**Kick-off: servo-driven payload release for small aircraft**

Our customer supplies parts to builders of multirotors and model aircraft, who fit them to their own airframes. They need a small release, worked by a servo, that holds one load under the aircraft and drops it on command. We expect to make 300 a year.

**Load.** It must hold and drop 5 kg. The load hangs on a cord loop or ring, 1 to 4 mm thick, that the user puts on by hand. It must fall within 0.5 s of the command, and must stay on if power is lost in flight.

**Aircraft.** The release goes against a flat belly. Builders won't drill their airframes for it. The free area is 110 x 45 mm, and nothing may stand more than 30 mm below the belly, moving parts included. The whole release may weigh 45 g at most.

**Control.** It plugs into one ordinary receiver channel: a three-pin header at 2.54 mm pitch, 4.8 to 6 V, with pulses of 1 to 2 ms at 50 Hz. The channel can give 1.5 A. Full performance is needed at 4.8 V. Builders use many kinds of transmitter, so it must work over the standard pulse range without trimming.

**Use.** Flying is in dry weather, from grass and dusty ground. Between flights the release may lie in a parked car at 60 °C. Users must be able to change worn moving parts at the field with one screwdriver.

Processes and suppliers are open. Please come back with a layout, the load calculations and a list of what we still have to test.

# The design

**What 5 kg means for a small servo**

Five kilograms is 49 N. If the load hung on a servo arm 5 mm from the axis, it would need 49 x 0.005 = 0.25 N·m just to hold. A metal-geared micro servo stalls at 0.18 N·m on 4.8 V. A standard-size servo could hold it, but weighs about 40 g, nearly the whole allowance.

So the structure has to carry the load, and the servo should only overcome friction. I put a steel pin across a slot. The loop hangs on the pin, and drawing the pin back lets it fall. The load acts across the pin's travel, so losing power does not open it. The closed pin also slopes 5° away from the belly toward its tip, so the load tends to push it further in.

**Two posts and a 5.6 mm slot**

A single post would leave the pin as a cantilever throughout the flight, prying on the horn, and a swinging loop could slip off the tip. I use a post on each side. The slot is 5.6 mm wide, and about 5.4 mm is free between the closed pin and the slot's floor, so a 4 mm ring fits.

Closed, the tip lies 3.2 mm inside the outer post. The pin must therefore move 8.8 mm to clear the slot.

**Laying the servo down**

Standing up, the servo measures 33 mm from its bottom to the top of the horn's hub, which already breaks the 30 mm limit. On its side it is 12.2 mm thick. With a 2.8 mm plate under it, the output axis lies 8.9 mm from the belly. The 18 mm horn then reaches 26.9 mm as it passes upright.

**A bent pin straight into the horn**

The hole in the horn that drives the pin rises and falls by 3.4 mm over the 90° swing. A pin in a long, straight guide would need a separate link to absorb that. I bend the pin's end into the horn instead and let the pin rock by about 5°, which saves a piece and a joint.

The horn's holes are 2.4 mm apart. The first, at 4.8 mm radius, gives a stroke of only 6.6 mm. The second, at 7.2 mm, gives about 10 mm and leaves the tip 1.3 mm clear of the slot. Holes further out would cost torque for stroke that isn't needed. The second hole is opened to 2.2 mm for the 2 mm pin.

**Pin diameter and friction**

The worst moment comes as the tip leaves the outer post with the load still in the slot. With the load at mid-slot, the bending stress is 49 x 2.8 / 0.785 = 175 MPa, and at the slot's far side twice that, 350 MPa. Hard-drawn low-carbon wire, which yields above about 450 MPa, stands both. A 1.5 mm pin would see up to 828 MPa and bend, so I stay at 2 mm.

At that moment, with the load at mid-slot, the inner post carries about 54 N and the loop 49 N. With a PTFE film (friction 0.12), the pull is 0.12 x 103 = 12.4 N, or 0.09 N·m at 7.2 mm. The load on the pin's slope adds about 2 N, which makes 0.10 N·m. The servo stalls at 0.18 N·m, which is 25 N at the pin. Its steady rating is 0.06 N·m, so it exceeds that only for the fraction of a second that a drop takes.

Bare steel at a friction of 0.3 would need 0.3 x 103 x 0.0072 = 0.22 N·m and would stall. The coating is therefore part of the rating.

**Servo, reducer and horn**

The servo is bought whole, MG90S size, with lead and socket. Its four gear stages give 5 x 4 x 4 x 4 = 320:1. The output runs in a brass bush 4.8 mm in bore and 2.3 mm long, where 25 N makes 25 / (4.8 x 2.3) = 2.3 MPa before the overhang is counted. The same pull bends the acetal horn to about 8 MPa where the arm meets the hub, before twist is counted: 25 x 3.8 / 11.9.

**Throat and eye**

A plain 2.4 mm bore through the 6.5 mm inner post would let the pin tilt only 3.5° from its axis. That is too little for fitting, when the pin must slant 16° sideways so that the horn can reach the spline. The inner post therefore has a throat just 0.8 mm long at the slot's face, which flares to 5 x 3.6 mm toward the horn. The 0.4 mm of play is too narrow for a firm 1 mm cord to follow the pin in.

So short an edge sees about 54 / (0.8 x 2) = 34 MPa during a full-load drop. That is close to what ABS stands, and a crushed edge could grip the pin and leave the load half released, to fall later. The throat is therefore in a bronze insert, bent from 1.2 mm sheet. One leg lies in a recess in the slot's face and bears on the recess's roof over 7.9 mm, so the ABS sees only 54 / (1.2 x 7.9) = 5.7 MPa. The other leg is held to the side of the post by a third screw of the kind that holds the servo's ears. The throat is countersunk at the back, to lead the tip in again as the pin closes.

The outer post has an eye 6 mm wide and 3.6 mm high to catch the tip. Its roof is in line with the throat's, so both posts carry the closed pin.

**One printed base**

At 300 a year, with a pocket, a bay, a slot and two posts in one piece, I choose filament printing over a mould. ABS stays stiff at 60 °C, where PLA softens. The base prints on its mounting face, with the main openings upward. The roof of the insert's recess overhangs by 1.3 mm, so it prints on support, which is cut away, and is scraped flat for the insert to bear on. Printed holes are too rough for the screw pilots, so these are drilled in a jig. The insert arrives countersunk, is pushed up against its roof and screwed down, and has its throat drilled in the same jig. The drill reaches it through the back of the outer post.

The load pulls across the layers. Averaged over the inner post beside the flare, as if solid, that is about 54 / (6.5 x 17.7) = 0.5 MPa. A solid base would weigh about 38 g, so it is sliced at 30% infill, for about 25 g.

The belly face is flat, for tape. Straps can go over the end flanges, which have 8.8 and 13.2 mm of flat length. The strap by the posts takes about 40 N, which bends the plate to 40 x 4.4 / 52 = 3.4 MPa on average, and more at the edge nearer the load.

**Lead, assembly and service**

The lead leaves the servo at the end near the output, where it would foul the base as the servo slides in. A 3 mm channel takes it past the ear screw's pilot, and a niche in the near face lets it out.

The base comes to assembly with the insert screwed in and drilled.

1. Lower the servo into the horn bay, slide it back into its pocket 4.4 mm above the plate, and set it down.
2. Drive both ear screws from the bay.
3. On the bench, thread the horn over the pin's tip and round the bend to the head.
4. Command the closed position, slide the pin in at a slant, swing it straight so the horn goes on the spline, and drive the horn's screw.
5. Cycle it empty, then loaded.

To change a pin, the user takes out the horn's screw and reverses step 4.

The spline has 21 teeth, so the horn can sit up to 8.6° off. The pin is free for 16° past closed and out of the slot 14° before open, which covers that error.

**Check against the brief**

- **Hold 5 kg:** to be tested. Pin and posts have margin. With the load at mid-slot, the ABS over the insert sees 24.5 / (1.2 x 7.9) = 2.6 MPa, but the eye bears on the tip over only 1.4 mm and sees about 24.5 / (1.4 x 2) = 8.8 MPa, and more with the loop against the outer post. Creep in ABS needs a long hanging test.
- **Drop 5 kg at 4.8 V:** to be tested; 0.10 N·m needed against 0.18.
- **Within 0.5 s:** to be tested. At that torque the servo turns at about 600 x (1 - 0.10 / 0.18) = 267°/s, so 90° takes 0.34 s.
- **Stays on without power:** to be tested under vibration. The load does not drive the pin open, but only friction holds the horn.
- **Loop of 1 to 4 mm:** met for room, with 5.4 mm under the pin; to be tested with soft 1 mm cord, which could flatten into the throat or be pushed into the wider eye.
- **110 x 45 x 30 mm:** met, at 100 x 42.7 x 26.9 mm with the insert's screw, lead aside.
- **45 g:** not shown yet. The estimate is 41.4 g: 38 g for base and servo, and 3.4 g for pin, horn, insert and screws, without tape or straps. A printed base and a servo must be weighed; if the total is over, the infill comes down.
- **No drilling of the airframe:** met, with straps; whether tape alone holds 49 N, which pulls 15 mm off the plate's centreline, is to be tested.
- **Receiver channel, 1.5 A:** met; the JR socket has the header's 2.54 mm pitch, and the servo runs on 4.8 to 6 V and draws up to 1 A at stall.
- **No trimming:** open. Over 1 to 2 ms it works if the servo turns its full 90°, but with the worst spline tooth only 5° is left for the servo's own spread, which is to be tested on samples. If they spread further, the pin needs a longer stroke. Longer travel past closed must not be commanded.
- **60 °C storage:** met for the base, as ABS softens only at about 100 °C; to be tested for the servo.
- **One screwdriver:** met, with cross recesses in all the user's screws, provided that spare horns are supplied with the second hole already opened.
- **300 a year:** met by printing, at about six bases a week, which one printer can make, and simple forming of wire and sheet.

The main weakness is wear. Once the film is gone, the servo stalls at just under 4 kg, and dirt lowers that further, so the pin is a part to renew. Before release, the cycle test, run with dust too, must set after how many drops. The bronze throat, which yields well above 100 MPa, stands its 34 MPa, but so narrow an edge could wear the film sooner than ABS would. The eye's edge is ABS, and the tip leaves it under load; if it crushed, it could hold the tip back and leave the load half released, to fall later. I will inspect both edges after the cycle test; if the eye's is crushed, the outer post must get a bronze insert as well. Linkage and servo are unsealed, which suits dry weather only.

design.py (build123d, millimetres) builds the pieces and their assembly, and ends with product, the parts list, where each made piece names the folder of its shop programs. Its other words: bodies: what moves as one, the first standing still; joints: a tree, each at 0 in the pose drawn; loops: pins that close a linkage; couples: gears, screws, belts and cables; cables: drawn only; order: each copy with the way it comes from, and how far; show: about six seconds of the product at work; stands: false if it is held, hung or bolted down; mounted: what a wall, door or bench holds; along: threaded on before the wire is fixed; carries: the load of its use; yearly: how many are made in a year; spec: the ratings, loads, sizes and flows of such a product; turn: leaves its place by turning; drives: what moves each axis; tools: tool points with their payload. Part 1 of 2:

FILE: design.py
"""One-slot payload release: a micro servo on a printed base draws a steel pin out of the load slot."""
from math import acos, atan2, cos, degrees, pi, radians, sin, tan

from build123d import *


# Base: x from the post end, y from the edge at the servo's bottom, z from the mounting face
PLATE_L, PLATE_W, PLATE_T, PLATE_CORNER = 100, 40, 2.8, 3
BED_CHAMFER = 0.3
BLOCK_H, BLOCK_BEVEL = 23, 5
OUTER_POST_X, OUTER_POST_BEVEL, OUTER_POST_ROOT = 10.8, 2, 2
SLOT_X, SLOT_W, SLOT_FLOOR = 20, 5.6, 11
BAY_X0, BAY_X1 = 29.3, 64
INNER_BEVEL, ROOT_CHAMFER = 2.4, 1.6
SHOULDER_Y = 17.3  # the face that the servo's ears bear on
POCKET_X, POCKET_W, POCKET_BEVEL = 46, 24.4, 1
RAMP_TOP_X, RAMP_FOOT_X = 66.2, 86.8
EAR_RELIEF = 3  # the inner post's root chamfer stops short of the ear
RECESS_Y0, RECESS_Y1, RECESS_FLOOR = 26.5, 35, 6.5  # room for the horn's tip in the ramp block
RECESS_GAP = 0.5
NICHE_X1, NICHE_Z0, NICHE_Z1, NICHE_R = 69.5, 4.5, 16.5, 3  # the lead's opening in the near face
NICHE_DEPTH, NICHE_BACK_H, NICHE_BACK_R = 6, 5, 1
CHANNEL_DEPTH, CHANNEL_H, CHANNEL_Y0 = 3, 3.8, 1.5  # the lead's way in, behind the servo's ear
PILOT_D, PILOT_DEPTH, PILOT_LEAD_IN, DRILL_POINT = 1.6, 7, 0.3, 118
PILOT_BOSS_R, PILOT_BOSS_L = 2.5, 9  # the boss above each pilot, and the length of the pad that gives it its wall at the pocket
PAD_SPAN = 23.2  # clear between the pads, for MG90S cases up to the catalogue's 22.8

# Pin guides: a short throat at the slot's side of the inner post, and a wide eye in the outer post
THROAT_D, THROAT_L, THROAT_Z = 2.4, 0.8, 17.1  # strips a ring, or a cord of 0.8 and more, off the pin
FLARE_W, FLARE_H, FLARE_OFFSET = 5, 3.6, 0.7  # the throat opens toward the horn, so that the pin rocks and swings aside
EYE_W, EYE_OFFSET = 6, -1.1
EYE_H, EYE_LEAD_IN, EYE_LAND, EYE_DEPTH, EYE_RELIEF = 3.6, 0.4, 1.8, 5, 6  # behind its land the eye widens by 6 degrees

# Insert that holds the throat, bent from bronze sheet: one leg in the slot's face, the other screwed to the post's side
INSERT_T, INSERT_BEND, INSERT_FIT = 1.2, 0.8, 0.1
INSERT_Y0, INSERT_Z0, INSERT_Z1 = 30.6, 13, 19.4
INSERT_FOOT, INSERT_SCREW_Z = 8, 10.5
FLARE_STEP = 0.3  # the flare starts wider than the throat, so that the pin bears on bronze alone

# Pin
WIRE_D, PIN_Y, PIN_BEND_R, PIN_LEG = 2, 34.8, 3, 6
PIN_RUN, PIN_POINT = 33.4, 0.3  # from the leg's axis to the tip, and the tip's chamfer
PIN_HEAD_D, PIN_HEAD_H = 3.6, 0.8
LINK_SWING, LINK_DRAW, LINK_ASIDE = 16, 17.5, 8  # the way in of pin and horn: their slant, and the moves along and across the pin

# MG90S servo, in its own frame: z along the output, z = 0 under the ears, the motor toward -x
CASE_L, CASE_W, CASE_R, CASE_WALL = 22.4, 12.2, 0.6, 0.8
OUTPUT_OFFSET = 5.1  # from the middle of the case
CASE_BOTTOM, CASE_SEAM, CASE_TOP, TURRET_TOP = -17.1, -11.8, 6.6, 11
COVER_T, EDGE_BREAK = 1, 0.2
TURRET_D, SMALL_TURRET_D = 11.8, 4.5
EARS_L, EAR_T, EAR_PITCH, EAR_HOLE, EAR_SLIT = 31.6, 2.4, 27.8, 2.2, 1
LABEL_L, LABEL_W, LABEL_T, LABEL_Z = 20.4, 10.2, 0.1, -6.1
TURRET_BORE, TURRET_ROOF, SMALL_TURRET_BORE = 10.3, 9.4, 3.5
DECK_TOP, DECK_UNDER, CRADLE_Z = 0.6, -0.4, -4.4
SPIGOT_H, SPIGOT_T, CASE_FIT = 0.8, 0.4, 0.02
CASE_SCREW_D, CASE_SCREW_L, CASE_SCREW_HEAD, CASE_SCREW_HEAD_H = 1.2, 20, 2, 0.8
CASE_SCREW_INSET, CASE_SCREW_HOLE, CORNER_BOSS_D, CASE_THREAD_L = 1.3, 1.3, 2.2, 5
MOTOR_RIB_L, MOTOR_RIB_W = 1.6, 3
STOP_ANGLE, STOP_T, LUG_R0, LUG_R1, LUG_W, LUG_H = 110, 0.8, 3.4, 4.2, 1.2, 0.9
BUSH_D, BUSH_L, RUN_FIT, END_PLAY = 6.4, 2.3, 0.04, 0.05
GEAR_PIN_D, GEAR_PIN_Z0, GEAR_PIN_Z1 = 1, -2, 10.2

# Gear train, 320:1; each stage is (module, pinion teeth, wheel teeth)
STAGES = [(0.2, 9, 45), (0.2, 12, 48), (0.2, 12, 48), (0.3, 8, 32)]
PRESSURE_ANGLE, PROFILE_SHIFT, BACKLASH = 20, 0.45, 0.02
PINION_Z = (0.6, 2)
FIRST_GEAR_Z = (0.8, 1.6, 3.25)  # wheel's underside, wheel's top, pinion's top
SECOND_GEAR_Z = (1.9, 2.9, 5.55)
THIRD_GEAR_Z = (3.3, 4.9, 8.3)
GEAR_HUB_D = 2.2
OUTPUT_GEAR_Z = (5.6, 8)
SPLINE_D, SPLINE_ROOT_D, SPLINE_TEETH, SPLINE_TOP = 4.8, 4.3, 21, 14.3  # 21T micro servo spline

# Motor, 10 x 8 x 12
MOTOR_D, MOTOR_FLATS, MOTOR_L = 10, 8, 12
CAN_WALL, MOTOR_CAP_L, MOTOR_NOSE_D, MOTOR_NOSE_H, MOTOR_SHAFT_D = 0.35, 1.2, 3, 0.7, 1
MAGNET_BORE, MAGNET_W, MAGNET_L = 7, 5.6, 7
ARMATURE_D, ARMATURE_L, ARMATURE_Z, ARMATURE_SLOT, ARMATURE_CORE = 6.6, 6, -5, 1.2, 3
COMMUTATOR_D, COMMUTATOR_L = 1.8, 1.8
BRUSH_T, BRUSH_W, BRUSH_Y, BRUSH_TAG = 0.2, 1, 3, 0.8

# Potentiometer, board and lead
POT_D, POT_H, POT_SHAFT_D, POT_FLAT, POT_SHAFT_TOP = 9, 4, 1.3, 0.2, 8.6
POT_WIPER_D, POT_WIPER_T, POT_WALL = 7, 0.8, 0.8
POT_LEG_X, POT_LEG_PITCH, POT_LEG_D, POT_LEG_TAIL = -3.4, 2.2, 0.5, 0.5
BOARD_X, BOARD_L, BOARD_W, BOARD_T, BOARD_TOP = -4.7, 16.5, 8.6, 0.8, -13.4
CHIP_X, CHIP_BODY, CHIP_SPAN, CHIP_PITCH = 0.3, (4.9, 3.9, 1.5), 6, 1.27  # SOIC-8
BRIDGE_X, BRIDGE_Y, BRIDGE_BODY, BRIDGE_SPAN, BRIDGE_PITCH = -10.8, 1.9, (2.9, 1.6, 1.1), 2.8, 0.95  # SOT-23-6
CHIP_LEG_W, CHIP_LEG_H = 0.4, 0.7
CAPACITOR_X, CAPACITOR_PITCH, CAPACITOR_BODY = -6.6, 2.4, (2, 1.25, 1)  # 0805
CORE_D, CORE_PITCH, LEAD_PAD_X = 1.15, 1.2, 0
MOTOR_WIRE_D, MOTOR_PAD_X = 0.6, -5.5
NICHE_ROUTE = [(60.2, 3.9), (63.3, 0.7)]
LEAD_ROUTE = [(68, -3.5), (75.5, -15), (74, -30), (61, -43), (42, -51.5), (27, -53.5), (12, -48), (-2, -34),
              (-17.5, -18), (-26.5, 3), (-23, 26), (-13, 38), (-1, 45)]

# JR servo socket, 2.54 pitch
SOCKET_L, SOCKET_W, SOCKET_T, SOCKET_PITCH = 14, 8, 2.7, 2.54
SOCKET_KEY_X, SOCKET_KEY = 5.2, 0.7
WINDOW_X, WINDOW_L, WINDOW_W, LATCH_L, LATCH_SLIT = 9.2, 2, 1.6, 3.2, 0.2
CONTACT_W, CONTACT_X0, CONTACT_X1, CONTACT_BOX_X = 1.7, 1.5, 13.2, 8.2
CONTACT_WALL, SOCKET_MOUTH = 0.2, 1
SOCKET_AT, SOCKET_HEADING, SOCKET_ROLL = (9, 52), 31, 55

# Horn and screws
HUB_D, HUB_Z0, HUB_Z1, HUB_RECESS_D, HUB_RECESS = 6.8, 11.6, 16, 4.7, 1
ARM_Z0, ARM_T, ARM_ROOT_W, ARM_TIP_W, ARM_REACH = 13, 2, 6.6, 3.6, 18
HORN_HOLE_D, HORN_HOLE_PITCH, HORN_HOLES = 1, 2.4, 6
CRANK_R = 7.2
CRANK_HOLE_D, CRANK_LEAD_IN = 2.2, 0.2  # deburred on both faces, the hole passes the pin's bend
SPLINE_LEAD_IN = 0.3
CLOSED_ANGLE, SWING = 32, 90  # closed, the horn leans toward the posts; the swing draws the pin 10 and leaves its tip in the inner post
HORN_SCREW_D, HORN_SCREW_L, HORN_SCREW_HOLE, HORN_THREAD_L = 2, 4, 2.2, 4.5
HORN_SCREW_HEAD, HORN_SCREW_HEAD_H = 3.2, 1
EAR_SCREW_D, EAR_SCREW_L = 2, 8
EAR_SCREW_FLANGE, EAR_SCREW_FLANGE_T, EAR_SCREW_HEAD, EAR_SCREW_HEAD_H = 4.6, 0.3, 3.1, 1.5

# Places that follow from the sizes
AXIS_X, AXIS_Z = POCKET_X + OUTPUT_OFFSET, PLATE_T + CASE_W / 2
CASE_MID = -OUTPUT_OFFSET
SLOT_X0, SLOT_X1 = SLOT_X - SLOT_W / 2, SLOT_X + SLOT_W / 2
POCKET_X0, POCKET_X1 = POCKET_X - POCKET_W / 2, POCKET_X + POCKET_W / 2
CHANNEL_FLOOR = AXIS_Z + PILOT_BOSS_R
INSERT_SCREW_X = BAY_X0 - PILOT_BOSS_R
THROAT_X = SLOT_X1 + THROAT_L / 2
CRANK_X, CRANK_Z = AXIS_X - CRANK_R * sin(radians(CLOSED_ANGLE)), AXIS_Z + CRANK_R * cos(radians(CLOSED_ANGLE))
HORN_TURN = -90 - CLOSED_ANGLE  # the closed horn's direction in the servo's frame
PIN_TILT = degrees(atan2(THROAT_Z - CRANK_Z, CRANK_X - THROAT_X))
# The load lifts the closed pin by its play; the roofs of throat and eye lie along it then, so that both posts carry
BORE_SLOPE = degrees(atan2(THROAT_Z + (THROAT_D - WIRE_D) / 2 - CRANK_Z, CRANK_X - THROAT_X))
CENTRES = [module * (pinion + wheel) / 2 for module, pinion, wheel in STAGES]
GEAR_PIN_X = -CENTRES[3]
MOTOR_X = GEAR_PIN_X - CENTRES[0]
MOTOR_END = DECK_UNDER - MOTOR_L
BUSH_Z = OUTPUT_GEAR_Z[1] + END_PLAY
CASE_SCREWS = [(CASE_MID + i * (CASE_L / 2 - CASE_SCREW_INSET), j * (CASE_W / 2 - CASE_SCREW_INSET)) for i in (-1, 1) for j in (-1, 1)]
ON_FLOOR = (Align.CENTER, Align.CENTER, Align.MIN)
HANGING = (Align.CENTER, Align.CENTER, Align.MAX)


def bore_plane(x):
    """Square to the pin's bore where this passes x; its normal points toward the horn."""
    slope = radians(BORE_SLOPE)
    return Plane((x, PIN_Y, THROAT_Z + (THROAT_X - x) * tan(slope)), x_dir=(0, 1, 0), z_dir=(cos(slope), 0, -sin(slope)))


def across(y):
    """A section of the base at y: sketch x and y are the base's x and z, and it extrudes toward -y."""
    return Plane.XZ.offset(-y)


def make_base():
    post_side = [(OUTER_POST_X - OUTER_POST_ROOT, PLATE_T), (OUTER_POST_X, PLATE_T + OUTER_POST_ROOT),
                 (OUTER_POST_X, BLOCK_H - OUTER_POST_BEVEL), (OUTER_POST_X + OUTER_POST_BEVEL, BLOCK_H)]
    ramp_side = [(RAMP_TOP_X, BLOCK_H), (RAMP_FOOT_X, PLATE_T)]
    with BuildPart() as base:
        with BuildSketch() as plate:
            Rectangle(PLATE_L, PLATE_W, align=Align.MIN)
            chamfer(plate.vertices(), PLATE_CORNER)
        extrude(amount=PLATE_T)
        chamfer(base.edges().group_by(Axis.Z)[0], BED_CHAMFER)

        # Shoulders on both sides of the servo pocket
        with BuildSketch(across(SHOULDER_Y)):
            Polygon(*reversed([*post_side, (POCKET_X0 - INNER_BEVEL, BLOCK_H), (POCKET_X0, BLOCK_H - INNER_BEVEL), (POCKET_X0, PLATE_T)]), align=None)
            Polygon(*reversed([(POCKET_X1, PLATE_T), (POCKET_X1, BLOCK_H - POCKET_BEVEL), (POCKET_X1 + POCKET_BEVEL, BLOCK_H), *ramp_side]), align=None)
        extrude(amount=SHOULDER_Y)

        # Posts and ramp block on both sides of the horn bay
        with BuildSketch(across(PLATE_W)):
            Polygon(*reversed([*post_side, (BAY_X0 - INNER_BEVEL, BLOCK_H), (BAY_X0, BLOCK_H - INNER_BEVEL), (BAY_X0, PLATE_T)]), align=None)
            Polygon(*reversed([(BAY_X1 - ROOT_CHAMFER, PLATE_T), (BAY_X1, PLATE_T + ROOT_CHAMFER), (BAY_X1, BLOCK_H), *ramp_side]), align=None)
        extrude(amount=PLATE_W - SHOULDER_Y)
        with BuildSketch(across(PLATE_W)):
            Polygon((BAY_X0, PLATE_T), (BAY_X0 + ROOT_CHAMFER, PLATE_T), (BAY_X0, PLATE_T + ROOT_CHAMFER), align=None)
        extrude(amount=PLATE_W - SHOULDER_Y - EAR_RELIEF)

        # Bevels along both long edges
        with BuildSketch(Plane.YZ):
            Polygon((0, BLOCK_H - BLOCK_BEVEL), (BLOCK_BEVEL, BLOCK_H), (0, BLOCK_H), align=None)
            Polygon((PLATE_W, BLOCK_H - BLOCK_BEVEL), (PLATE_W, BLOCK_H), (PLATE_W - BLOCK_BEVEL, BLOCK_H), align=None)
        extrude(amount=PLATE_L, mode=Mode.SUBTRACT)

        # Load slot
        with BuildSketch(across(PLATE_W)) as slot:
            with Locations((SLOT_X, SLOT_FLOOR)):
                Rectangle(SLOT_W, BLOCK_H, align=(Align.CENTER, Align.MIN))
            chamfer(slot.vertices().group_by(Axis.Y)[0], ROOT_CHAMFER)
        extrude(amount=PLATE_W - SHOULDER_Y, mode=Mode.SUBTRACT)

        # Recess for the insert in the slot's face, open to the side that it slides in from
        back = SLOT_X1 + INSERT_T + INSERT_FIT
        corner = INSERT_BEND + INSERT_FIT
        with BuildSketch(Plane.XY.offset(INSERT_Z0 - INSERT_FIT)):
            Polygon((SLOT_X, INSERT_Y0 - INSERT_FIT), (back, INSERT_Y0 - INSERT_FIT), (back, PLATE_W - corner), (back + corner, PLATE_W), (SLOT_X, PLATE_W), align=None)
        extrude(amount=INSERT_Z1 - INSERT_Z0 + 2 * INSERT_FIT, mode=Mode.SUBTRACT)

        # Flare behind the insert; the drill reaches the insert's throat through the back of the outer post
        with BuildSketch(bore_plane(OUTER_POST_X - 1)):
            Circle(THROAT_D / 2)
        extrude(amount=THROAT_L + 2, mode=Mode.SUBTRACT)
        with BuildSketch(bore_plane(SLOT_X1 + THROAT_L)):
            Circle(THROAT_D / 2 + FLARE_STEP)
        with BuildSketch(bore_plane(BAY_X0 + FLARE_H / 2 * sin(radians(BORE_SLOPE)))):
            with Locations((FLARE_OFFSET, 0)):
                Ellipse(FLARE_W / 2, FLARE_H / 2)
        loft(mode=Mode.SUBTRACT)

        # Eye in the outer post: lead-in, land and relief
        for depth, wider in ((-EYE_LEAD_IN, 2 * EYE_LEAD_IN), (EYE_LEAD_IN, 0), (EYE_LAND, 0), (EYE_DEPTH, (EYE_DEPTH - EYE_LAND) * tan(radians(EYE_RELIEF)))):
            with BuildSketch(bore_plane(SLOT_X0 - depth)):
                with Locations((EYE_OFFSET, (THROAT_D - EYE_H) / 2)):
                    SlotOverall(EYE_W + 2 * wider, EYE_H + 2 * wider)
        loft(ruled=True, mode=Mode.SUBTRACT)

        # Recess that follows the sweep of the horn's tip
        with BuildSketch(across(RECESS_Y1)):
            with Locations((AXIS_X, AXIS_Z)):
                Circle(ARM_REACH + RECESS_GAP)
            with Locations((AXIS_X, RECESS_FLOOR)):
                Rectangle(BLOCK_H, BLOCK_H, align=Align.MIN, mode=Mode.INTERSECT)
        extrude(amount=RECESS_Y1 - RECESS_Y0, mode=Mode.SUBTRACT)

        # Niche for the lead, open to the pocket and the near face
        for y, x1, z0, z1, radius in ((0, NICHE_X1, NICHE_Z0, NICHE_Z1, NICHE_R),
                                      (NICHE_DEPTH, POCKET_X1 + CHANNEL_DEPTH, AXIS_Z - NICHE_BACK_H / 2, AXIS_Z + NICHE_BACK_H / 2, NICHE_BACK_R)):
            with BuildSketch(across(y)):
                with Locations((POCKET_X, z0)):
                    RectangleRounded(x1 - POCKET_X, z1 - z0, radius, align=Align.MIN)
        loft(mode=Mode.SUBTRACT)

        # Channel that takes the lead over the ear screw as the servo slides in; its sloping roof shows above the ear
        eaves = CHANNEL_FLOOR + CHANNEL_H
        with BuildSketch(across(SHOULDER_Y)):
            Polygon((POCKET_X1, CHANNEL_FLOOR), (POCKET_X1 + CHANNEL_DEPTH, CHANNEL_FLOOR), (POCKET_X1 + CHANNEL_DEPTH, eaves), (POCKET_X1, eaves + CHANNEL_DEPTH), align=None)
        extrude(amount=SHOULDER_Y - CHANNEL_Y0, mode=Mode.SUBTRACT)

        # Pads beside the ear screws; their sloping tops lead the servo in
        pad_x = POCKET_X + PAD_SPAN / 2
        with BuildSketch(across(SHOULDER_Y)):
            Polygon((pad_x, PLATE_T), (POCKET_X1, PLATE_T), (POCKET_X1, CHANNEL_FLOOR), (pad_x, CHANNEL_FLOOR - (POCKET_X1 - pad_x)), align=None)
        pad = extrude(amount=PILOT_BOSS_L)
        mirror(pad, about=Plane.YZ.offset(POCKET_X))

        # Pilots for the ear screws of a micro servo, and for the same screw in the insert
        pilots = [(POCKET_X - EAR_PITCH / 2, SHOULDER_Y, AXIS_Z), (POCKET_X + EAR_PITCH / 2, SHOULDER_Y, AXIS_Z), (INSERT_SCREW_X, PLATE_W, INSERT_SCREW_Z)]
        for pilot in pilots:
            with Locations(Plane(pilot, x_dir=(1, 0, 0), z_dir=(0, 1, 0))):
                Cylinder(PILOT_D / 2, PILOT_DEPTH, align=HANGING, mode=Mode.SUBTRACT)
                Cone(PILOT_D / 2, PILOT_D / 2 + PILOT_LEAD_IN, PILOT_LEAD_IN, align=HANGING, mode=Mode.SUBTRACT)
                with Locations((0, 0, -PILOT_DEPTH)):
                    Cone(0, PILOT_D / 2, PILOT_D / 2 / tan(radians(DRILL_POINT / 2)), align=HANGING, mode=Mode.SUBTRACT)
    return base.part


def make_insert():
    """Drawn in its place on the base."""
    back, end, top = SLOT_X1 + INSERT_T, BAY_X0 - EDGE_BREAK, BLOCK_H - BLOCK_BEVEL
    from_corner = (Align.MIN, Align.MIN, Align.MIN)
    with BuildPart() as insert:
        with BuildSketch(Plane.XY.offset(INSERT_FOOT)) as legs:
            Polygon((SLOT_X1, INSERT_Y0), (back, INSERT_Y0), (back, PLATE_W), (end, PLATE_W), (end, PLATE_W + INSERT_T), (SLOT_X1, PLATE_W + INSERT_T), align=None)
            fillet(legs.vertices().group_by(Axis.Y)[1].sort_by(Axis.X)[0], INSERT_BEND)
            fillet(legs.vertices().group_by(Axis.Y)[-1].sort_by(Axis.X)[0], INSERT_BEND + INSERT_T)
        extrude(amount=INSERT_Z1 - INSERT_FOOT)

        # The leg in the slot ends above the slot's floor; the bend and the screwed leg end below the post's bevel
        with Locations((SLOT_X1, INSERT_Y0, INSERT_FOOT)):
            Box(INSERT_T + INSERT_BEND + EDGE_BREAK, PLATE_W, INSERT_Z0 - INSERT_FOOT, align=from_corner, mode=Mode.SUBTRACT)
        with Locations((SLOT_X1, PLATE_W - (INSERT_Z1 - top), top)):
            Box(BAY_X0, PLATE_W, BLOCK_H, align=from_corner, mode=Mode.SUBTRACT)

        # Throat, countersunk toward the horn, and the screw's hole
        with BuildSketch(bore_plane(SLOT_X1 - 1)):
            Circle(THROAT_D / 2)
        extrude(amount=THROAT_L + 2, mode=Mode.SUBTRACT)
        with Locations(bore_plane(SLOT_X1 + THROAT_L)):
            Cone(THROAT_D / 2, THROAT_D / 2 + INSERT_T, INSERT_T, align=ON_FLOOR, mode=Mode.SUBTRACT)
        with Locations(Plane((INSERT_SCREW_X, PLATE_W, INSERT_SCREW_Z), x_dir=(1, 0, 0), z_dir=(0, 1, 0))):
            Cylinder(EAR_HOLE / 2, 4 * INSERT_T, mode=Mode.SUBTRACT)
    return insert.part


def make_pin():
    """The run points along -x; the leg, which turns in the horn, along -y."""
    with BuildPart() as pin:
        with BuildLine() as path:
            FilletPolyline((0, -PIN_LEG), (0, 0), (-PIN_RUN, 0), radius=PIN_BEND_R)
        with BuildSketch(Plane.XZ.offset(PIN_LEG)):
            Circle(WIRE_D / 2)
        sweep(path=path.wire())
        chamfer(pin.faces().sort_by(Axis.X)[0].edges(), PIN_POINT)
        with BuildSketch(Plane.XZ.offset(PIN_LEG)):
            Circle(PIN_HEAD_D / 2)
        extrude(amount=-PIN_HEAD_H)
    return pin.part


def polar(radius, angle):
    return radius * cos(angle), radius * sin(angle)


def gear_outline(module, teeth, shift, phase):
    """Involute spur teeth, one of them centred at phase (radians)."""
    pressure = radians(PRESSURE_ANGLE)
    pitch_r = module * teeth / 2
    base_r, tip_r, root_r = pitch_r * cos(pressure), pitch_r + module * (1 + shift), pitch_r - module * (1.25 - shift)
    half_at_base = (module * (pi / 2 + 2 * shift * tan(pressure)) - BACKLASH / 2) / (2 * pitch_r) + tan(pressure) - pressure
    start_r = max(base_r, root_r)
    flank = [(r, half_at_base - tan(acos(base_r / r)) + acos(base_r / r)) for r in (start_r, (start_r + tip_r) / 2, tip_r)]
    foot, step, edges = flank[0][1], 2 * pi / teeth, []
    for middle in (phase + k * step for k in range(teeth)):
        rising = [polar(r, middle - half) for r, half in flank]
        falling = [polar(r, middle + half) for r, half in reversed(flank)]
        gap = [polar(root_r, middle + foot), polar(root_r, middle + step - foot)]
        if root_r < base_r:
            gap = [falling[-1], *gap, polar(start_r, middle + step - foot)]
        edges += [Edge.make_three_point_arc(*rising), Edge.make_line(rising[-1], falling[0]), Edge.make_three_point_arc(*falling)]
        edges += [Edge.make_line(a, b) for a, b in zip(gap, gap[1:])]
    return Face(Wire(edges))


def pinion_outline(stage):
    module, teeth, _ = STAGES[stage]
    return gear_outline(module, teeth, PROFILE_SHIFT, 0)


def wheel_outline(stage):
    module, _, teeth = STAGES[stage]
    return gear_outline(module, teeth, -PROFILE_SHIFT, pi + pi / teeth)


def spline_outline(play=0):
    """The serrations of the output; a tooth points along the closed horn."""
    corners = [polar((SPLINE_ROOT_D if k % 2 else SPLINE_D) / 2 + play, k * pi / SPLINE_TEETH) for k in range(2 * SPLINE_TEETH)]
    return Face(Wire.make_polygon(corners))


def case_outline():
    with BuildSketch() as outline:
        with Locations((CASE_MID, 0)):
            RectangleRounded(CASE_L, CASE_W, CASE_R)
    return outline.sketch


def case_room(inset=0):
    """The inside of the case, between its walls and the four screw bosses."""
    with BuildSketch() as room:
        with Locations((CASE_MID, 0)):
            Rectangle(CASE_L - 2 * (CASE_WALL + inset), CASE_W - 2 * (CASE_WALL + inset))
        with Locations(*CASE_SCREWS):
            Circle(CORNER_BOSS_D / 2 + inset, mode=Mode.SUBTRACT)
    return room.sketch


def motor_outline(inset=0):
    with BuildSketch() as outline:
        Circle(MOTOR_D / 2 - inset)
        Rectangle(MOTOR_FLATS - 2 * inset, MOTOR_D, mode=Mode.INTERSECT)
    return outline.sketch


def keyed_shaft_outline():
    with BuildSketch() as outline:
        Circle(POT_SHAFT_D / 2)
        with Locations((POT_SHAFT_D - POT_FLAT, 0)):
            Rectangle(POT_SHAFT_D, POT_SHAFT_D, mode=Mode.SUBTRACT)
    return outline.sketch


def at_z(z, outline, x=0):
    """The outline, raised to the height that it is extruded from."""
    return Pos(x, 0, z) * outline


def make_top_cover():
    with BuildPart() as cover:
        extrude(case_outline(), CASE_TOP)
        with BuildSketch():
            with Locations((CASE_MID, 0)):
                RectangleRounded(EARS_L, CASE_W, CASE_R)
                with GridLocations(EAR_PITCH, 0, 2, 1):
                    Circle(EAR_HOLE / 2, mode=Mode.SUBTRACT)
                with GridLocations(EARS_L, 0, 2, 1):
                    Rectangle(EARS_L - EAR_PITCH, EAR_SLIT, mode=Mode.SUBTRACT)
        extrude(amount=EAR_T)
        with BuildSketch(Plane.XY.offset(CASE_TOP)):
            Circle(TURRET_D / 2)
            SlotCenterPoint((GEAR_PIN_X / 2, 0), (0, 0), SMALL_TURRET_D)
        extrude(amount=TURRET_TOP - CASE_TOP)
        chamfer(cover.edges().group_by(Axis.Z)[-1], EDGE_BREAK)

        # Gear chamber
        extrude(case_room(), CASE_TOP - COVER_T, mode=Mode.SUBTRACT)
        Cylinder(TURRET_BORE / 2, TURRET_ROOF, align=ON_FLOOR, mode=Mode.SUBTRACT)
        with Locations((GEAR_PIN_X, 0)):
            Cylinder(SMALL_TURRET_BORE / 2, THIRD_GEAR_Z[2] + END_PLAY, align=ON_FLOOR, mode=Mode.SUBTRACT)
            Cylinder(GEAR_PIN_D / 2, GEAR_PIN_Z1, align=ON_FLOOR, mode=Mode.SUBTRACT)
        Cylinder(BUSH_D / 2, BUSH_Z + BUSH_L, align=ON_FLOOR, mode=Mode.SUBTRACT)
        Cylinder(SPLINE_D / 2 + EDGE_BREAK, TURRET_TOP, align=ON_FLOOR, mode=Mode.SUBTRACT)

        # Two ribs stop the output gear's lug beyond 180 degrees of travel
        with BuildSketch(Plane.XY.offset(TURRET_ROOF)):
            with PolarLocations(LUG_R0, 2, -STOP_ANGLE, 2 * STOP_ANGLE, endpoint=True):
                Rectangle((TURRET_BORE + CASE_WALL) / 2 - LUG_R0, STOP_T, align=(Align.MIN, Align.CENTER))
        extrude(amount=-LUG_H)
        with Locations(*CASE_SCREWS):
            Cylinder(CASE_SCREW_D / 2, CASE_THREAD_L, align=ON_FLOOR, mode=Mode.SUBTRACT)
    return cover.part


def make_middle_case():
    with BuildPart() as case:
        extrude(at_z(CASE_SEAM, case_outline()), -CASE_SEAM)
        extrude(case_room(CASE_FIT), DECK_TOP)  # the deck is the top cover's spigot
        with Locations((GEAR_PIN_X, 0, DECK_TOP)):
            Cylinder(GEAR_HUB_D / 2, FIRST_GEAR_Z[0] - DECK_TOP - END_PLAY, align=ON_FLOOR)
        extrude(at_z(CASE_SEAM, case_room()), CRADLE_Z - CASE_SEAM, mode=Mode.SUBTRACT)

        # Pockets for motor and potentiometer
        extrude(at_z(CASE_SEAM, motor_outline(), MOTOR_X), DECK_UNDER - CASE_SEAM, mode=Mode.SUBTRACT)
        with Locations((0, 0, DECK_UNDER)):
            Cylinder(POT_D / 2, POT_H, align=HANGING, mode=Mode.SUBTRACT)
            Cylinder(POT_SHAFT_D / 2 + RUN_FIT, DECK_TOP - DECK_UNDER, align=ON_FLOOR, mode=Mode.SUBTRACT)
        with Locations((MOTOR_X, 0, DECK_UNDER)):
            Cylinder(MOTOR_NOSE_D / 2, DECK_TOP - DECK_UNDER, align=ON_FLOOR, mode=Mode.SUBTRACT)
        with Locations((GEAR_PIN_X, 0, GEAR_PIN_Z0)):
            Cylinder(GEAR_PIN_D / 2, GEAR_PIN_Z1, align=ON_FLOOR, mode=Mode.SUBTRACT)
        with Locations(*CASE_SCREWS):
            Hole(CASE_SCREW_HOLE / 2, -CASE_BOTTOM)
    return case.part


def make_bottom_cover():
    floor = CASE_BOTTOM + COVER_T
    with BuildPart() as cover:
        extrude(at_z(CASE_BOTTOM, case_outline()), CASE_SEAM - CASE_BOTTOM)
        chamfer(cover.edges().group_by(Axis.Z)[0], EDGE_BREAK)
        extrude(at_z(floor, case_room()), CASE_SEAM - floor, mode=Mode.SUBTRACT)

        # Tongues along both sides locate it in the middle case
        with BuildSketch(Plane.XY.offset(floor)):
            with Locations((CASE_MID + CASE_L / 8, 0)):
                with GridLocations(0, CASE_W - 2 * CASE_WALL - SPIGOT_T, 1, 2):
                    Rectangle(CASE_L / 2, SPIGOT_T)
        extrude(amount=CASE_SEAM + SPIGOT_H - floor)

        # A rib holds the motor up in its pocket
        with Locations((CASE_MID - CASE_L / 2 + CASE_WALL, 0, floor)):
            Box(MOTOR_RIB_L, MOTOR_RIB_W, MOTOR_END - floor, align=(Align.MIN, Align.CENTER, Align.MIN))

        # Notch for the lead
        with Locations((CASE_MID + CASE_L / 2, 0, CASE_SEAM)):
            Box(3 * CASE_WALL, 3 * CORE_PITCH, CORE_PITCH, align=HANGING, mode=Mode.SUBTRACT)
        with Locations(*[(x, y, CASE_BOTTOM) for x, y in CASE_SCREWS]):
            Cylinder(CASE_SCREW_INSET + EDGE_BREAK, CASE_SCREW_HEAD_H, align=ON_FLOOR, mode=Mode.SUBTRACT)
            Cylinder(CASE_SCREW_HOLE / 2, -CASE_BOTTOM, align=ON_FLOOR, mode=Mode.SUBTRACT)
    return cover.part


def make_label():
    with BuildPart() as label:
        with BuildSketch(Plane.XZ.offset(CASE_W / 2)):
            with Locations((CASE_MID, LABEL_Z)):
                RectangleRounded(LABEL_L, LABEL_W, EDGE_BREAK)
        extrude(amount=LABEL_T)
    return label.part


def cross_head_screw(d, length, head_d, head_h, flange_d=0, flange_t=0, point=0.2):
    """The head bears on z = 0 and the shank points to -z."""
    with BuildPart() as screw:
        Cylinder(head_d / 2, head_h, align=ON_FLOOR)
        fillet(screw.edges().group_by(Axis.Z)[-1], head_h / 2)
        if flange_d:
            Cylinder(flange_d / 2, flange_t, align=ON_FLOOR)
        Cylinder(d / 2, length, align=HANGING)
        chamfer(screw.edges().group_by(Axis.Z)[0], point)
        for side in (Plane.XZ, Plane.YZ):
            with BuildSketch(side):
                Polygon((-head_d / 3, head_h), (-head_d / 10, head_h / 3), (head_d / 10, head_h / 3), (head_d / 3, head_h), align=None)
            extrude(amount=d / 8, both=True, mode=Mode.SUBTRACT)
    return screw.part


def make_case_screw():
    return cross_head_screw(CASE_SCREW_D, CASE_SCREW_L, CASE_SCREW_HEAD, CASE_SCREW_HEAD_H)


def make_horn_screw():
    return cross_head_screw(HORN_SCREW_D, HORN_SCREW_L, HORN_SCREW_HEAD, HORN_SCREW_HEAD_H)


def make_ear_screw():
    return cross_head_screw(EAR_SCREW_D, EAR_SCREW_L, EAR_SCREW_HEAD, EAR_SCREW_HEAD_H, EAR_SCREW_FLANGE, EAR_SCREW_FLANGE_T, point=0.7)


def make_motor_can():
    length = MOTOR_L - MOTOR_CAP_L
    with BuildPart() as can:
        extrude(at_z(DECK_UNDER - length, motor_outline()), length)
        extrude(at_z(DECK_UNDER - length, motor_outline(CAN_WALL)), length - CAN_WALL, mode=Mode.SUBTRACT)
        with Locations((0, 0, DECK_UNDER)):
            Cylinder(MOTOR_NOSE_D / 2, MOTOR_NOSE_H, align=ON_FLOOR)
            Cylinder((MOTOR_SHAFT_D + RUN_FIT) / 2, MOTOR_L, mode=Mode.SUBTRACT)
    return can.part


def make_motor_magnet():
    with BuildPart() as magnet:
        with BuildSketch(Plane.XY.offset(ARMATURE_Z)):
            Circle(MOTOR_D / 2 - CAN_WALL)
            Circle(MAGNET_BORE / 2, mode=Mode.SUBTRACT)
            Rectangle(MAGNET_W, MOTOR_D, align=(Align.CENTER, Align.MIN), mode=Mode.INTERSECT)
        extrude(amount=MAGNET_L / 2, both=True)
    return magnet.part


def make_motor_cap():
    with BuildPart() as cap:
        extrude(at_z(MOTOR_END, motor_outline()), MOTOR_CAP_L)
        with Locations((0, 0, MOTOR_END + MOTOR_CAP_L)):
            Hole((MOTOR_SHAFT_D + RUN_FIT) / 2, MOTOR_CAP_L - CAN_WALL)
            with GridLocations(0, 2 * BRUSH_Y, 1, 2):
                Box(BRUSH_T, BRUSH_W, MOTOR_CAP_L, align=HANGING, mode=Mode.SUBTRACT)
    return cap.part


def make_motor_brush():
    """A solder tag through the cap, and a leaf that lies on the commutator."""
    leaf_z = MOTOR_END + MOTOR_CAP_L + COMMUTATOR_L / 4
    touch = (COMMUTATOR_D + BRUSH_T) / 2
    with BuildPart() as brush:
        with Locations((0, BRUSH_Y, MOTOR_END - BRUSH_TAG)):
            Box(BRUSH_T, BRUSH_W, leaf_z + BRUSH_W - MOTOR_END + BRUSH_TAG, align=ON_FLOOR)
        with BuildSketch(Plane.XY.offset(leaf_z)):
            with Locations((0, BRUSH_Y)):
                Rectangle(touch + BRUSH_T / 2, BRUSH_T, align=(Align.MIN, Align.CENTER))
            with Locations((touch, BRUSH_Y)):
                Rectangle(BRUSH_T, BRUSH_Y + BRUSH_W / 2, align=(Align.CENTER, Align.MAX))
        extrude(amount=BRUSH_W)
    return brush.part


def make_motor_rotor():
    """Shaft, wound three-pole armature and commutator."""
    foot = MOTOR_END + CAN_WALL + END_PLAY
    with BuildPart() as rotor:
        with BuildSketch(Plane.XY.offset(ARMATURE_Z)):
            Circle(ARMATURE_D / 2)
            with PolarLocations(ARMATURE_CORE / 2, 3):
                Rectangle(ARMATURE_D, ARMATURE_SLOT, align=(Align.MIN, Align.CENTER), mode=Mode.SUBTRACT)
        extrude(amount=ARMATURE_L / 2, both=True)
        with Locations((0, 0, foot)):
            Cylinder(MOTOR_SHAFT_D / 2, PINION_Z[1] - foot, align=ON_FLOOR)
        with Locations((0, 0, MOTOR_END + MOTOR_CAP_L + END_PLAY)):
            Cylinder(COMMUTATOR_D / 2, COMMUTATOR_L, align=ON_FLOOR)
        with Locations((0, 0, ARMATURE_Z)):  # thrust collar behind the front bearing
            Cylinder(COMMUTATOR_D / 2, DECK_UNDER - CAN_WALL - END_PLAY - ARMATURE_Z, align=ON_FLOOR)
    return rotor.part


def make_motor_pinion():
    with BuildPart() as pinion:
        extrude(at_z(PINION_Z[0], pinion_outline(0)), PINION_Z[1] - PINION_Z[0])
        Hole(MOTOR_SHAFT_D / 2)
    return pinion.part


def compound_gear(stage, heights, pin_d, hub_z=None):
    """The wheel of one stage under the pinion of the next."""
    under, middle, top = heights
    with BuildPart() as gear:
        extrude(at_z(under, wheel_outline(stage)), middle - under)
        extrude(at_z(middle, pinion_outline(stage + 1)), top - middle)
        if hub_z:
            with Locations((0, 0, hub_z)):
                Cylinder(GEAR_HUB_D / 2, under - hub_z, align=ON_FLOOR)
        Hole((pin_d + RUN_FIT) / 2)
    return gear.part


def make_first_gear():
    return compound_gear(0, FIRST_GEAR_Z, GEAR_PIN_D)


def make_second_gear():
    return compound_gear(1, SECOND_GEAR_Z, POT_SHAFT_D, hub_z=DECK_TOP + END_PLAY)


def make_third_gear():
    return compound_gear(2, THIRD_GEAR_Z, GEAR_PIN_D)


def make_output_gear():
    under, top = OUTPUT_GEAR_Z
    with BuildPart() as gear:
        extrude(at_z(under, wheel_outline(3)), top - under)
        with Locations((0, 0, top)):
            Cylinder(SPLINE_D / 2, TURRET_TOP - top, align=ON_FLOOR)
            with PolarLocations(LUG_R0, 1, -SWING / 2):  # stop lug, midway between the ribs at half stroke
                Box(LUG_R1 - LUG_R0, LUG_W, LUG_H, align=(Align.MIN, Align.CENTER, Align.MIN))
        extrude(at_z(TURRET_TOP, spline_outline().rotate(Axis.Z, HORN_TURN)), SPLINE_TOP - TURRET_TOP)
        extrude(at_z(under, keyed_shaft_outline()), POT_SHAFT_TOP - under, mode=Mode.SUBTRACT)
        with Locations((0, 0, SPLINE_TOP)):
            Hole(HORN_SCREW_D / 2, HORN_THREAD_L)
    return gear.part


def make_output_bush():
    with BuildPart() as bush:
        with BuildSketch(Plane.XY.offset(BUSH_Z)):
            Circle(BUSH_D / 2)
            Circle((SPLINE_D + RUN_FIT) / 2, mode=Mode.SUBTRACT)
        extrude(amount=BUSH_L)
        chamfer(bush.edges().group_by(Axis.Z)[-1], EDGE_BREAK)
    return bush.part


def make_gear_pin():
    with BuildPart() as pin:
        with Locations((0, 0, GEAR_PIN_Z0)):
            Cylinder(GEAR_PIN_D / 2, GEAR_PIN_Z1 - GEAR_PIN_Z0, align=ON_FLOOR)
        chamfer(pin.edges().filter_by(GeomType.CIRCLE), EDGE_BREAK)
    return pin.part


def make_potentiometer():
    with BuildPart() as pot:
        with Locations((0, 0, DECK_UNDER)):
            Cylinder(POT_D / 2, POT_H, align=HANGING)
            Hole((POT_SHAFT_D + RUN_FIT) / 2, POT_H)
        with Locations((0, 0, DECK_UNDER - POT_WALL)):
            Cylinder(POT_D / 2 - POT_WALL, POT_WIPER_T + 2 * END_PLAY, align=HANGING, mode=Mode.SUBTRACT)
    return pot.part


def make_potentiometer_shaft():
    foot = DECK_UNDER - POT_H
    with BuildPart() as shaft:
        with Locations((0, 0, foot)):
            Cylinder(POT_SHAFT_D / 2, OUTPUT_GEAR_Z[0] - foot, align=ON_FLOOR)
        extrude(at_z(OUTPUT_GEAR_Z[0], keyed_shaft_outline()), POT_SHAFT_TOP - OUTPUT_GEAR_Z[0])
        with Locations((0, 0, DECK_UNDER - POT_WALL - END_PLAY)):  # wiper disc
            Cylinder(POT_WIPER_D / 2, POT_WIPER_T, align=HANGING)
    return shaft.part


def make_potentiometer_leg():
    top = DECK_UNDER - POT_H
    with BuildPart() as leg:
        with Locations((0, 0, top)):
            Cylinder(POT_LEG_D / 2, top - BOARD_TOP + BOARD_T + POT_LEG_TAIL, align=HANGING)
    return leg.part


def make_control_board():
    with BuildPart() as board:
        with BuildSketch(Plane.XY.offset(BOARD_TOP)):
            with Locations((BOARD_X, 0)):
                RectangleRounded(BOARD_L, BOARD_W, CASE_R)
            with Locations((POT_LEG_X, 0)):
                with GridLocations(0, POT_LEG_PITCH, 1, 3):
                    Circle(POT_LEG_D / 2, mode=Mode.SUBTRACT)
        extrude(amount=-BOARD_T)
    return board.part


def surface_mount_chip(body, span, pitch, legs):
    """Hangs under z = 0, with a row of legs on each side."""
    with BuildPart() as chip:
        Box(*body, align=HANGING)
        with GridLocations(pitch, 0, legs // 2, 1):
            Box(CHIP_LEG_W, span, CHIP_LEG_H, align=HANGING)
    return chip.part


def make_control_chip():
    return surface_mount_chip(CHIP_BODY, CHIP_SPAN, CHIP_PITCH, 8)


def make_half_bridge():
    return surface_mount_chip(BRIDGE_BODY, BRIDGE_SPAN, BRIDGE_PITCH, 6)


def make_capacitor():
    with BuildPart() as capacitor:
        Box(*CAPACITOR_BODY, align=HANGING)
    return capacitor.part


def make_horn():
    """The arm points along +x; the second hole is opened for the pin."""
    tip = ARM_REACH - ARM_TIP_W / 2
    with BuildPart() as horn:
        with BuildSketch(Plane.XY.offset(ARM_Z0)):
            Polygon((0, -ARM_ROOT_W / 2), (tip, -ARM_TIP_W / 2), (tip, ARM_TIP_W / 2), (0, ARM_ROOT_W / 2), align=None)
            with Locations((tip, 0)):
                Circle(ARM_TIP_W / 2)
            with Locations(*[(CRANK_R + (k - 1) * HORN_HOLE_PITCH, 0) for k in range(HORN_HOLES)]):
                Circle(HORN_HOLE_D / 2, mode=Mode.SUBTRACT)
        extrude(amount=ARM_T)
        with Locations((0, 0, HUB_Z0)):
            Cylinder(HUB_D / 2, HUB_Z1 - HUB_Z0, align=ON_FLOOR)
        chamfer(horn.edges().group_by(Axis.Z)[-1], EDGE_BREAK)
        extrude(at_z(HUB_Z0, spline_outline(CASE_FIT)), SPLINE_TOP - HUB_Z0, mode=Mode.SUBTRACT)
        with Locations((0, 0, HUB_Z0)):
            Cone(SPLINE_D / 2 + EDGE_BREAK, SPLINE_ROOT_D / 2, SPLINE_LEAD_IN, align=ON_FLOOR, mode=Mode.SUBTRACT)
        with Locations((0, 0, HUB_Z1)):
            CounterBoreHole(HORN_SCREW_HOLE / 2, HUB_RECESS_D / 2, HUB_RECESS)
        with Locations((CRANK_R, 0, ARM_Z0 + ARM_T), Location((CRANK_R, 0, ARM_Z0), (180, 0, 0))):
            CounterSinkHole(CRANK_HOLE_D / 2, CRANK_HOLE_D / 2 + CRANK_LEAD_IN, counter_sink_angle=90)
    return horn.part


def make_socket():
    """The wires enter at x = 0; the windows face +z."""
    from_rear = (Align.MIN, Align.CENTER, Align.CENTER)
    with BuildPart() as socket:
        Box(SOCKET_KEY_X, SOCKET_W, SOCKET_T, align=from_rear)
        with BuildSketch(Plane.YZ) as nose:  # the two chamfers key it to the receiver
            Rectangle(SOCKET_W, SOCKET_T)
            chamfer(nose.vertices().group_by(Axis.Y)[0], SOCKET_KEY)
        extrude(amount=SOCKET_L)
        with GridLocations(0, SOCKET_PITCH, 1, 3):
            Box(CONTACT_X1, CONTACT_W, CONTACT_W, align=from_rear, mode=Mode.SUBTRACT)
            Box(SOCKET_L, SOCKET_MOUTH, SOCKET_MOUTH, align=from_rear, mode=Mode.SUBTRACT)
        with BuildSketch():  # a window and a latch finger over each contact
            with GridLocations(0, SOCKET_PITCH, 1, 3):
                with Locations((WINDOW_X, 0)):
                    Rectangle(WINDOW_L, WINDOW_W)
                with Locations((WINDOW_X - (WINDOW_L + LATCH_L) / 2, 0)):
                    with GridLocations(0, WINDOW_W - LATCH_SLIT, 1, 2):
                        Rectangle(LATCH_L, LATCH_SLIT)
        extrude(amount=SOCKET_T, mode=Mode.SUBTRACT)
    return socket.part


def make_contact():
    """A box for the receiver's pin, and a barrel crimped on the core."""
    with BuildPart() as contact:
        with BuildSketch(Plane.YZ.offset(CONTACT_BOX_X)):
            Rectangle(CONTACT_W, CONTACT_W)
            Rectangle(CONTACT_W - 2 * CONTACT_WALL, CONTACT_W - 2 * CONTACT_WALL, mode=Mode.SUBTRACT)
        extrude(amount=CONTACT_X1 - CONTACT_BOX_X)
        with BuildSketch(Plane.YZ.offset(CONTACT_X0)):
            Circle(CORE_D / 2 + CONTACT_WALL)
            Circle(CORE_D / 2, mode=Mode.SUBTRACT)
        extrude(amount=CONTACT_BOX_X - CONTACT_X0 + CONTACT_WALL)
    return contact.part

SERVO = Location((AXIS_X, SHOULDER_Y, AXIS_Z), (-90, 0, 0))
MOTOR = SERVO * Pos(MOTOR_X, 0)
GEAR_PIN = SERVO * Pos(GEAR_PIN_X, 0)
EAR_SCREWS = [SERVO * Pos(CASE_MID - EAR_PITCH / 2, 0, EAR_T), SERVO * Pos(CASE_MID + EAR_PITCH / 2, 0, EAR_T),
              Location((INSERT_SCREW_X, PLATE_W + INSERT_T, INSERT_SCREW_Z), (-90, 0, 0))]  # the third holds the insert
UNDER_BOARD = SERVO * Pos(0, 0, BOARD_TOP - BOARD_T)
SOCKET_Z = (SOCKET_W * sin(radians(SOCKET_ROLL)) + SOCKET_T * cos(radians(SOCKET_ROLL))) / 2
SOCKET = Pos(*SOCKET_AT, SOCKET_Z) * Rot(Z=SOCKET_HEADING) * Rot(X=SOCKET_ROLL)

if __name__ == "__main__":
    case_screw, ear_screw, magnet, brush = make_case_screw(), make_ear_screw(), make_motor_magnet(), make_motor_brush()
    leg, half_bridge, capacitor, contact = make_potentiometer_leg(), make_half_bridge(), make_capacitor(), make_contact()
    assembly = Compound(children=[
        Location() * make_base(),  # Base-1
        Location((CRANK_X, PIN_Y, CRANK_Z), (0, PIN_TILT, 0)) * make_pin(),  # Pin-1
        Location() * make_insert(),  # Insert-1
        SERVO * Rot(Z=HORN_TURN) * make_horn(),  # Horn-1
        SERVO * Pos(0, 0, HUB_Z1 - HUB_RECESS) * make_horn_screw(),  # Horn screw-1
        *[seat * ear_screw for seat in EAR_SCREWS],  # Ear screw
        SERVO * make_top_cover(),  # Top cover-1
        SERVO * make_middle_case(),  # Middle case-1
        SERVO * make_bottom_cover(),  # Bottom cover-1
        SERVO * make_label(),  # Label-1
        *[SERVO * Pos(x, y, CASE_BOTTOM + CASE_SCREW_HEAD_H) * Rot(X=180) * case_screw for x, y in CASE_SCREWS],  # Case screw
        MOTOR * make_motor_can(),  # Motor can-1
        *[MOTOR * Rot(Z=turn) * magnet for turn in (0, 180)],  # Motor magnet
        MOTOR * make_motor_cap(),  # Motor cap-1
        *[MOTOR * Rot(Z=turn) * brush for turn in (0, 180)],  # Motor brush
        MOTOR * make_motor_rotor(),  # Motor rotor-1
        MOTOR * make_motor_pinion(),  # Motor pinion-1
        GEAR_PIN * make_gear_pin(),  # Gear pin-1
        GEAR_PIN * make_first_gear(),  # First gear-1
        SERVO * make_second_gear(),  # Second gear-1
        GEAR_PIN * make_third_gear(),  # Third gear-1
        SERVO * make_output_gear(),  # Output gear-1
        SERVO * make_output_bush(),  # Output bush-1
        SERVO * make_potentiometer(),  # Potentiometer-1
        SERVO * make_potentiometer_shaft(),  # Potentiometer shaft-1
        *[SERVO * Pos(POT_LEG_X, k * POT_LEG_PITCH) * leg for k in (-1, 0, 1)],  # Potentiometer leg
        SERVO * make_control_board(),  # Control board-1
        UNDER_BOARD * Pos(CHIP_X, 0) * make_control_chip(),  # Control chip-1
        *[UNDER_BOARD * Pos(BRIDGE_X, side * BRIDGE_Y) * half_bridge for side in (-1, 1)],  # Half bridge
        *[UNDER_BOARD * Pos(CAPACITOR_X, k * CAPACITOR_PITCH) * capacitor for k in (-1, 0, 1)],  # Capacitor
        SOCKET * make_socket(),  # Socket-1
        *[SOCKET * Pos(0, k * SOCKET_PITCH) * contact for k in (-1, 0, 1)],  # Contact
    ])


def place(frame, x=0, y=0, z=0):
    return list((frame * Pos(x, y, z)).position)


def cable(d, finish, points):
    """A cable on the frame through the points, heading at each from the one before to the one after."""
    ways = [Vector(*points[min(k + 1, len(points) - 1)]) - Vector(*points[max(k - 1, 0)]) for k in range(len(points))]
    return {"d": d, "finish": finish, "through": [["frame", list(p), list(way.normalized())] for p, way in zip(points, ways)]}


def lead_core(level, finish):
    """One core of the flat lead, which stands on edge: level -1 is the lowest, 1 the highest."""
    rise, notch_z, wall_x = level * CORE_PITCH, CASE_SEAM - CORE_PITCH / 2, CASE_MID + CASE_L / 2
    inside = [place(SERVO, x, -rise, z) for x, z in ((LEAD_PAD_X, BOARD_TOP + CORE_D / 2), (wall_x - 3 * CASE_WALL, notch_z), (wall_x, notch_z))]
    niche = [(x, y, AXIS_Z + rise) for x, y in NICHE_ROUTE]
    lying = 1.5 * CORE_PITCH
    heights = [AXIS_Z - 2, lying + 2, lying + 0.7] + [lying + 0.1] * (len(LEAD_ROUTE) - 4) + [lying + 1]
    loose = [(x, y, z + rise) for (x, y), z in zip(LEAD_ROUTE, heights)]
    crimp = [place(SOCKET, -3, level * (SOCKET_PITCH - 0.3))] + [place(SOCKET, x, level * SOCKET_PITCH) for x in (0, CONTACT_X0, SOCKET_KEY_X)]
    return cable(CORE_D, finish, inside + niche + loose + crimp)


def motor_wire(side, finish):
    tag_z = MOTOR_END - BRUSH_TAG / 2
    ends = ((MOTOR_X + BRUSH_T / 2, tag_z), (MOTOR_X + MOTOR_FLATS / 2, tag_z), (MOTOR_PAD_X, BOARD_TOP + MOTOR_WIRE_D / 2))
    return cable(MOTOR_WIRE_D, finish, [place(SERVO, x, side * BRUSH_Y, z) for x, z in ends])


def servo_part(material, finish, grams, **more):
    """The servo is bought whole; these are its parts, with estimated materials and masses."""
    return {"bought": "hobby servo MG90S, metal gears, 4.8 to 6 V, 0.18 N m, with lead and JR socket", "material": material, "finish": finish, "grams": grams, **more}


def thread(male, d, pitch, z0, z1, x=0, y=0):
    return {"male": male, "d": d, "pitch": pitch, "from": [x, y, z0], "to": [x, y, z1]}


def hinge(name, on, moves, at, **more):
    return {"name": name, "type": "hinge", "on": on, "moves": moves, "at": at, "axis": [0, 1, 0], **more}


def gear_stage(stage, follows, drive, between):
    _, pinion, wheel = STAGES[stage]
    return {"follows": follows, "drive": drive, "ratio": -wheel / pinion, "between": between}


SMOKED = "#4b4436 clear plastic"
PIN_WAY = [cos(radians(PIN_TILT)), 0, -sin(radians(PIN_TILT))]
LOAD_POINT = [SLOT_X, PIN_Y, THROAT_Z + (THROAT_X - SLOT_X) * tan(radians(PIN_TILT))]
# The servo comes down into the bay, slides into its pocket with the lead in the channel, and drops on the plate
SERVO_PATH = [[0, 0, CHANNEL_FLOOR + CHANNEL_H / 2 - AXIS_Z], [0, SHOULDER_Y - CHANNEL_Y0, 0], [0, 0, BLOCK_H]]
# The pin, with the horn on it, slides slantwise through the throat into the eye, and swings straight as the horn goes on the spline
LINK = Pos(THROAT_X, PIN_Y, THROAT_Z) * Rot(Y=PIN_TILT)
SPLINE_TO_PIN = PIN_Y - SHOULDER_Y - (HUB_Z0 + SPLINE_TOP) / 2
LINK_TURN = {"at": place(LINK, SPLINE_TO_PIN * tan(radians(LINK_SWING / 2)), -SPLINE_TO_PIN), "axis": place(Rot(Y=PIN_TILT), z=1), "angle": LINK_SWING}
LINK_PATH = [place(Rot(Y=PIN_TILT) * Rot(Z=LINK_SWING), LINK_DRAW), [0, LINK_ASIDE, 0]]
SERVO_COPIES = [
    "Top cover-1", "Middle case-1", "Bottom cover-1", "Label-1", *[f"Case screw-{k}" for k in (1, 2, 3, 4)],
    "Motor can-1", "Motor magnet-1", "Motor magnet-2", "Motor cap-1", "Motor brush-1", "Motor brush-2", "Motor rotor-1", "Motor pinion-1",
    "Gear pin-1", "First gear-1", "Second gear-1", "Third gear-1", "Output gear-1", "Output bush-1",
    "Potentiometer-1", "Potentiometer shaft-1", *[f"Potentiometer leg-{k}" for k in (1, 2, 3)],
    "Control board-1", "Control chip-1", "Half bridge-1", "Half bridge-2", *[f"Capacitor-{k}" for k in (1, 2, 3)],
]

product = {
    "name": "Servo payload release",
    "yearly": 300,
    "pieces": {
        "Base": {"folder": "base", "material": "ABS", "finish": "#343b4a plastic"},
        # Nail wire under a dark PTFE film, which slides in the throat and in the load's loop
        "Pin": {"folder": "pin", "material": "cold-heading steel C10C", "finish": "#2e2f34 PTFE paint"},
        "Insert": {"folder": "insert", "material": "phosphor bronze", "finish": "brass"},
        "Horn": {"bought": "single-arm servo horn, 21T spline, supplied with the servo", "material": "acetal (POM)", "finish": "black plastic", "grams": 0.3},
        "Horn screw": {"bought": "servo horn screw M2 x 4, cross head, with nylon locking patch", "material": "steel", "finish": "nickel", "grams": 0.15,
                       "threads": [thread(True, HORN_SCREW_D, 0.4, 0, -HORN_SCREW_L)]},
        "Ear screw": {"bought": "self-tapping servo screw 2 x 8, washer head, cross recess", "material": "steel", "finish": "nickel", "grams": 0.3,
                      "threads": [thread(True, EAR_SCREW_D, -0.8, 0, -EAR_SCREW_L)]},
        "Top cover": servo_part("PC", SMOKED, 1.2, threads=[thread(False, CASE_SCREW_D, 0.25, 0, CASE_THREAD_L, x, y) for x, y in CASE_SCREWS]),
        "Middle case": servo_part("PC", SMOKED, 1.5),
        "Bottom cover": servo_part("PC", SMOKED, 0.7),
        "Label": servo_part("PET", "#e040b0 plastic", 0.03),
        "Case screw": servo_part("steel", "nickel", 0.19, threads=[thread(True, CASE_SCREW_D, 0.25, CASE_THREAD_L - CASE_SCREW_L, -CASE_SCREW_L)]),
        "Motor can": servo_part("steel", "zinc steel", 1.1),
        "Motor magnet": servo_part("ferrite", "dark grey plastic", 0.25),
        "Motor cap": servo_part("PA6", "black plastic", 0.1),
        "Motor brush": servo_part("phosphor bronze", "brass", 0.01),
        "Motor rotor": servo_part("steel and copper", "copper", 1.2),
        "Motor pinion": servo_part("brass", "brass", 0.02),
        "Gear pin": servo_part("hardened steel", "steel", 0.07),
        "First gear": servo_part("brass", "brass", 0.47),
        "Second gear": servo_part("brass", "brass", 0.67),
        "Third gear": servo_part("hardened steel", "steel", 0.98),
        "Output gear": servo_part("aluminium 7075-T6", "aluminium", 0.72, threads=[thread(False, HORN_SCREW_D, 0.4, SPLINE_TOP, SPLINE_TOP - HORN_THREAD_L)]),
        "Output bush": servo_part("brass", "brass", 0.26),
        "Potentiometer": servo_part("PBT", "#3f7d4f plastic", 0.3),
        "Potentiometer shaft": servo_part("brass", "brass", 0.2),
        "Potentiometer leg": servo_part("brass", "tin", 0.02),
        "Control board": servo_part("FR4", "#5f8a4e plastic", 0.22),
        "Control chip": servo_part("epoxy", "black plastic", 0.07),
        "Half bridge": servo_part("epoxy", "black plastic", 0.015),
        "Capacitor": servo_part("ceramic", "#b89a6a plastic", 0.01),
        "Socket": {"bought": "JR servo socket, 3-way, 2.54 pitch, 3 A, crimped on the servo's lead", "material": "PA6", "finish": "black plastic", "grams": 0.2},
        "Contact": {"bought": "JR servo socket, 3-way, 2.54 pitch, 3 A, crimped on the servo's lead", "material": "brass", "finish": "tin", "grams": 0.08},
    },
    "bodies": {
        "frame": ["Base-1"],
        "horn": ["Horn-1", "Horn screw-1", "Output gear-1", "Potentiometer shaft-1"],
        "pin": ["Pin-1"],
        "third gear": ["Third gear-1"],
        "second gear": ["Second gear-1"],
        "first gear": ["First gear-1"],
        "rotor": ["Motor rotor-1", "Motor pinion-1"],
    },
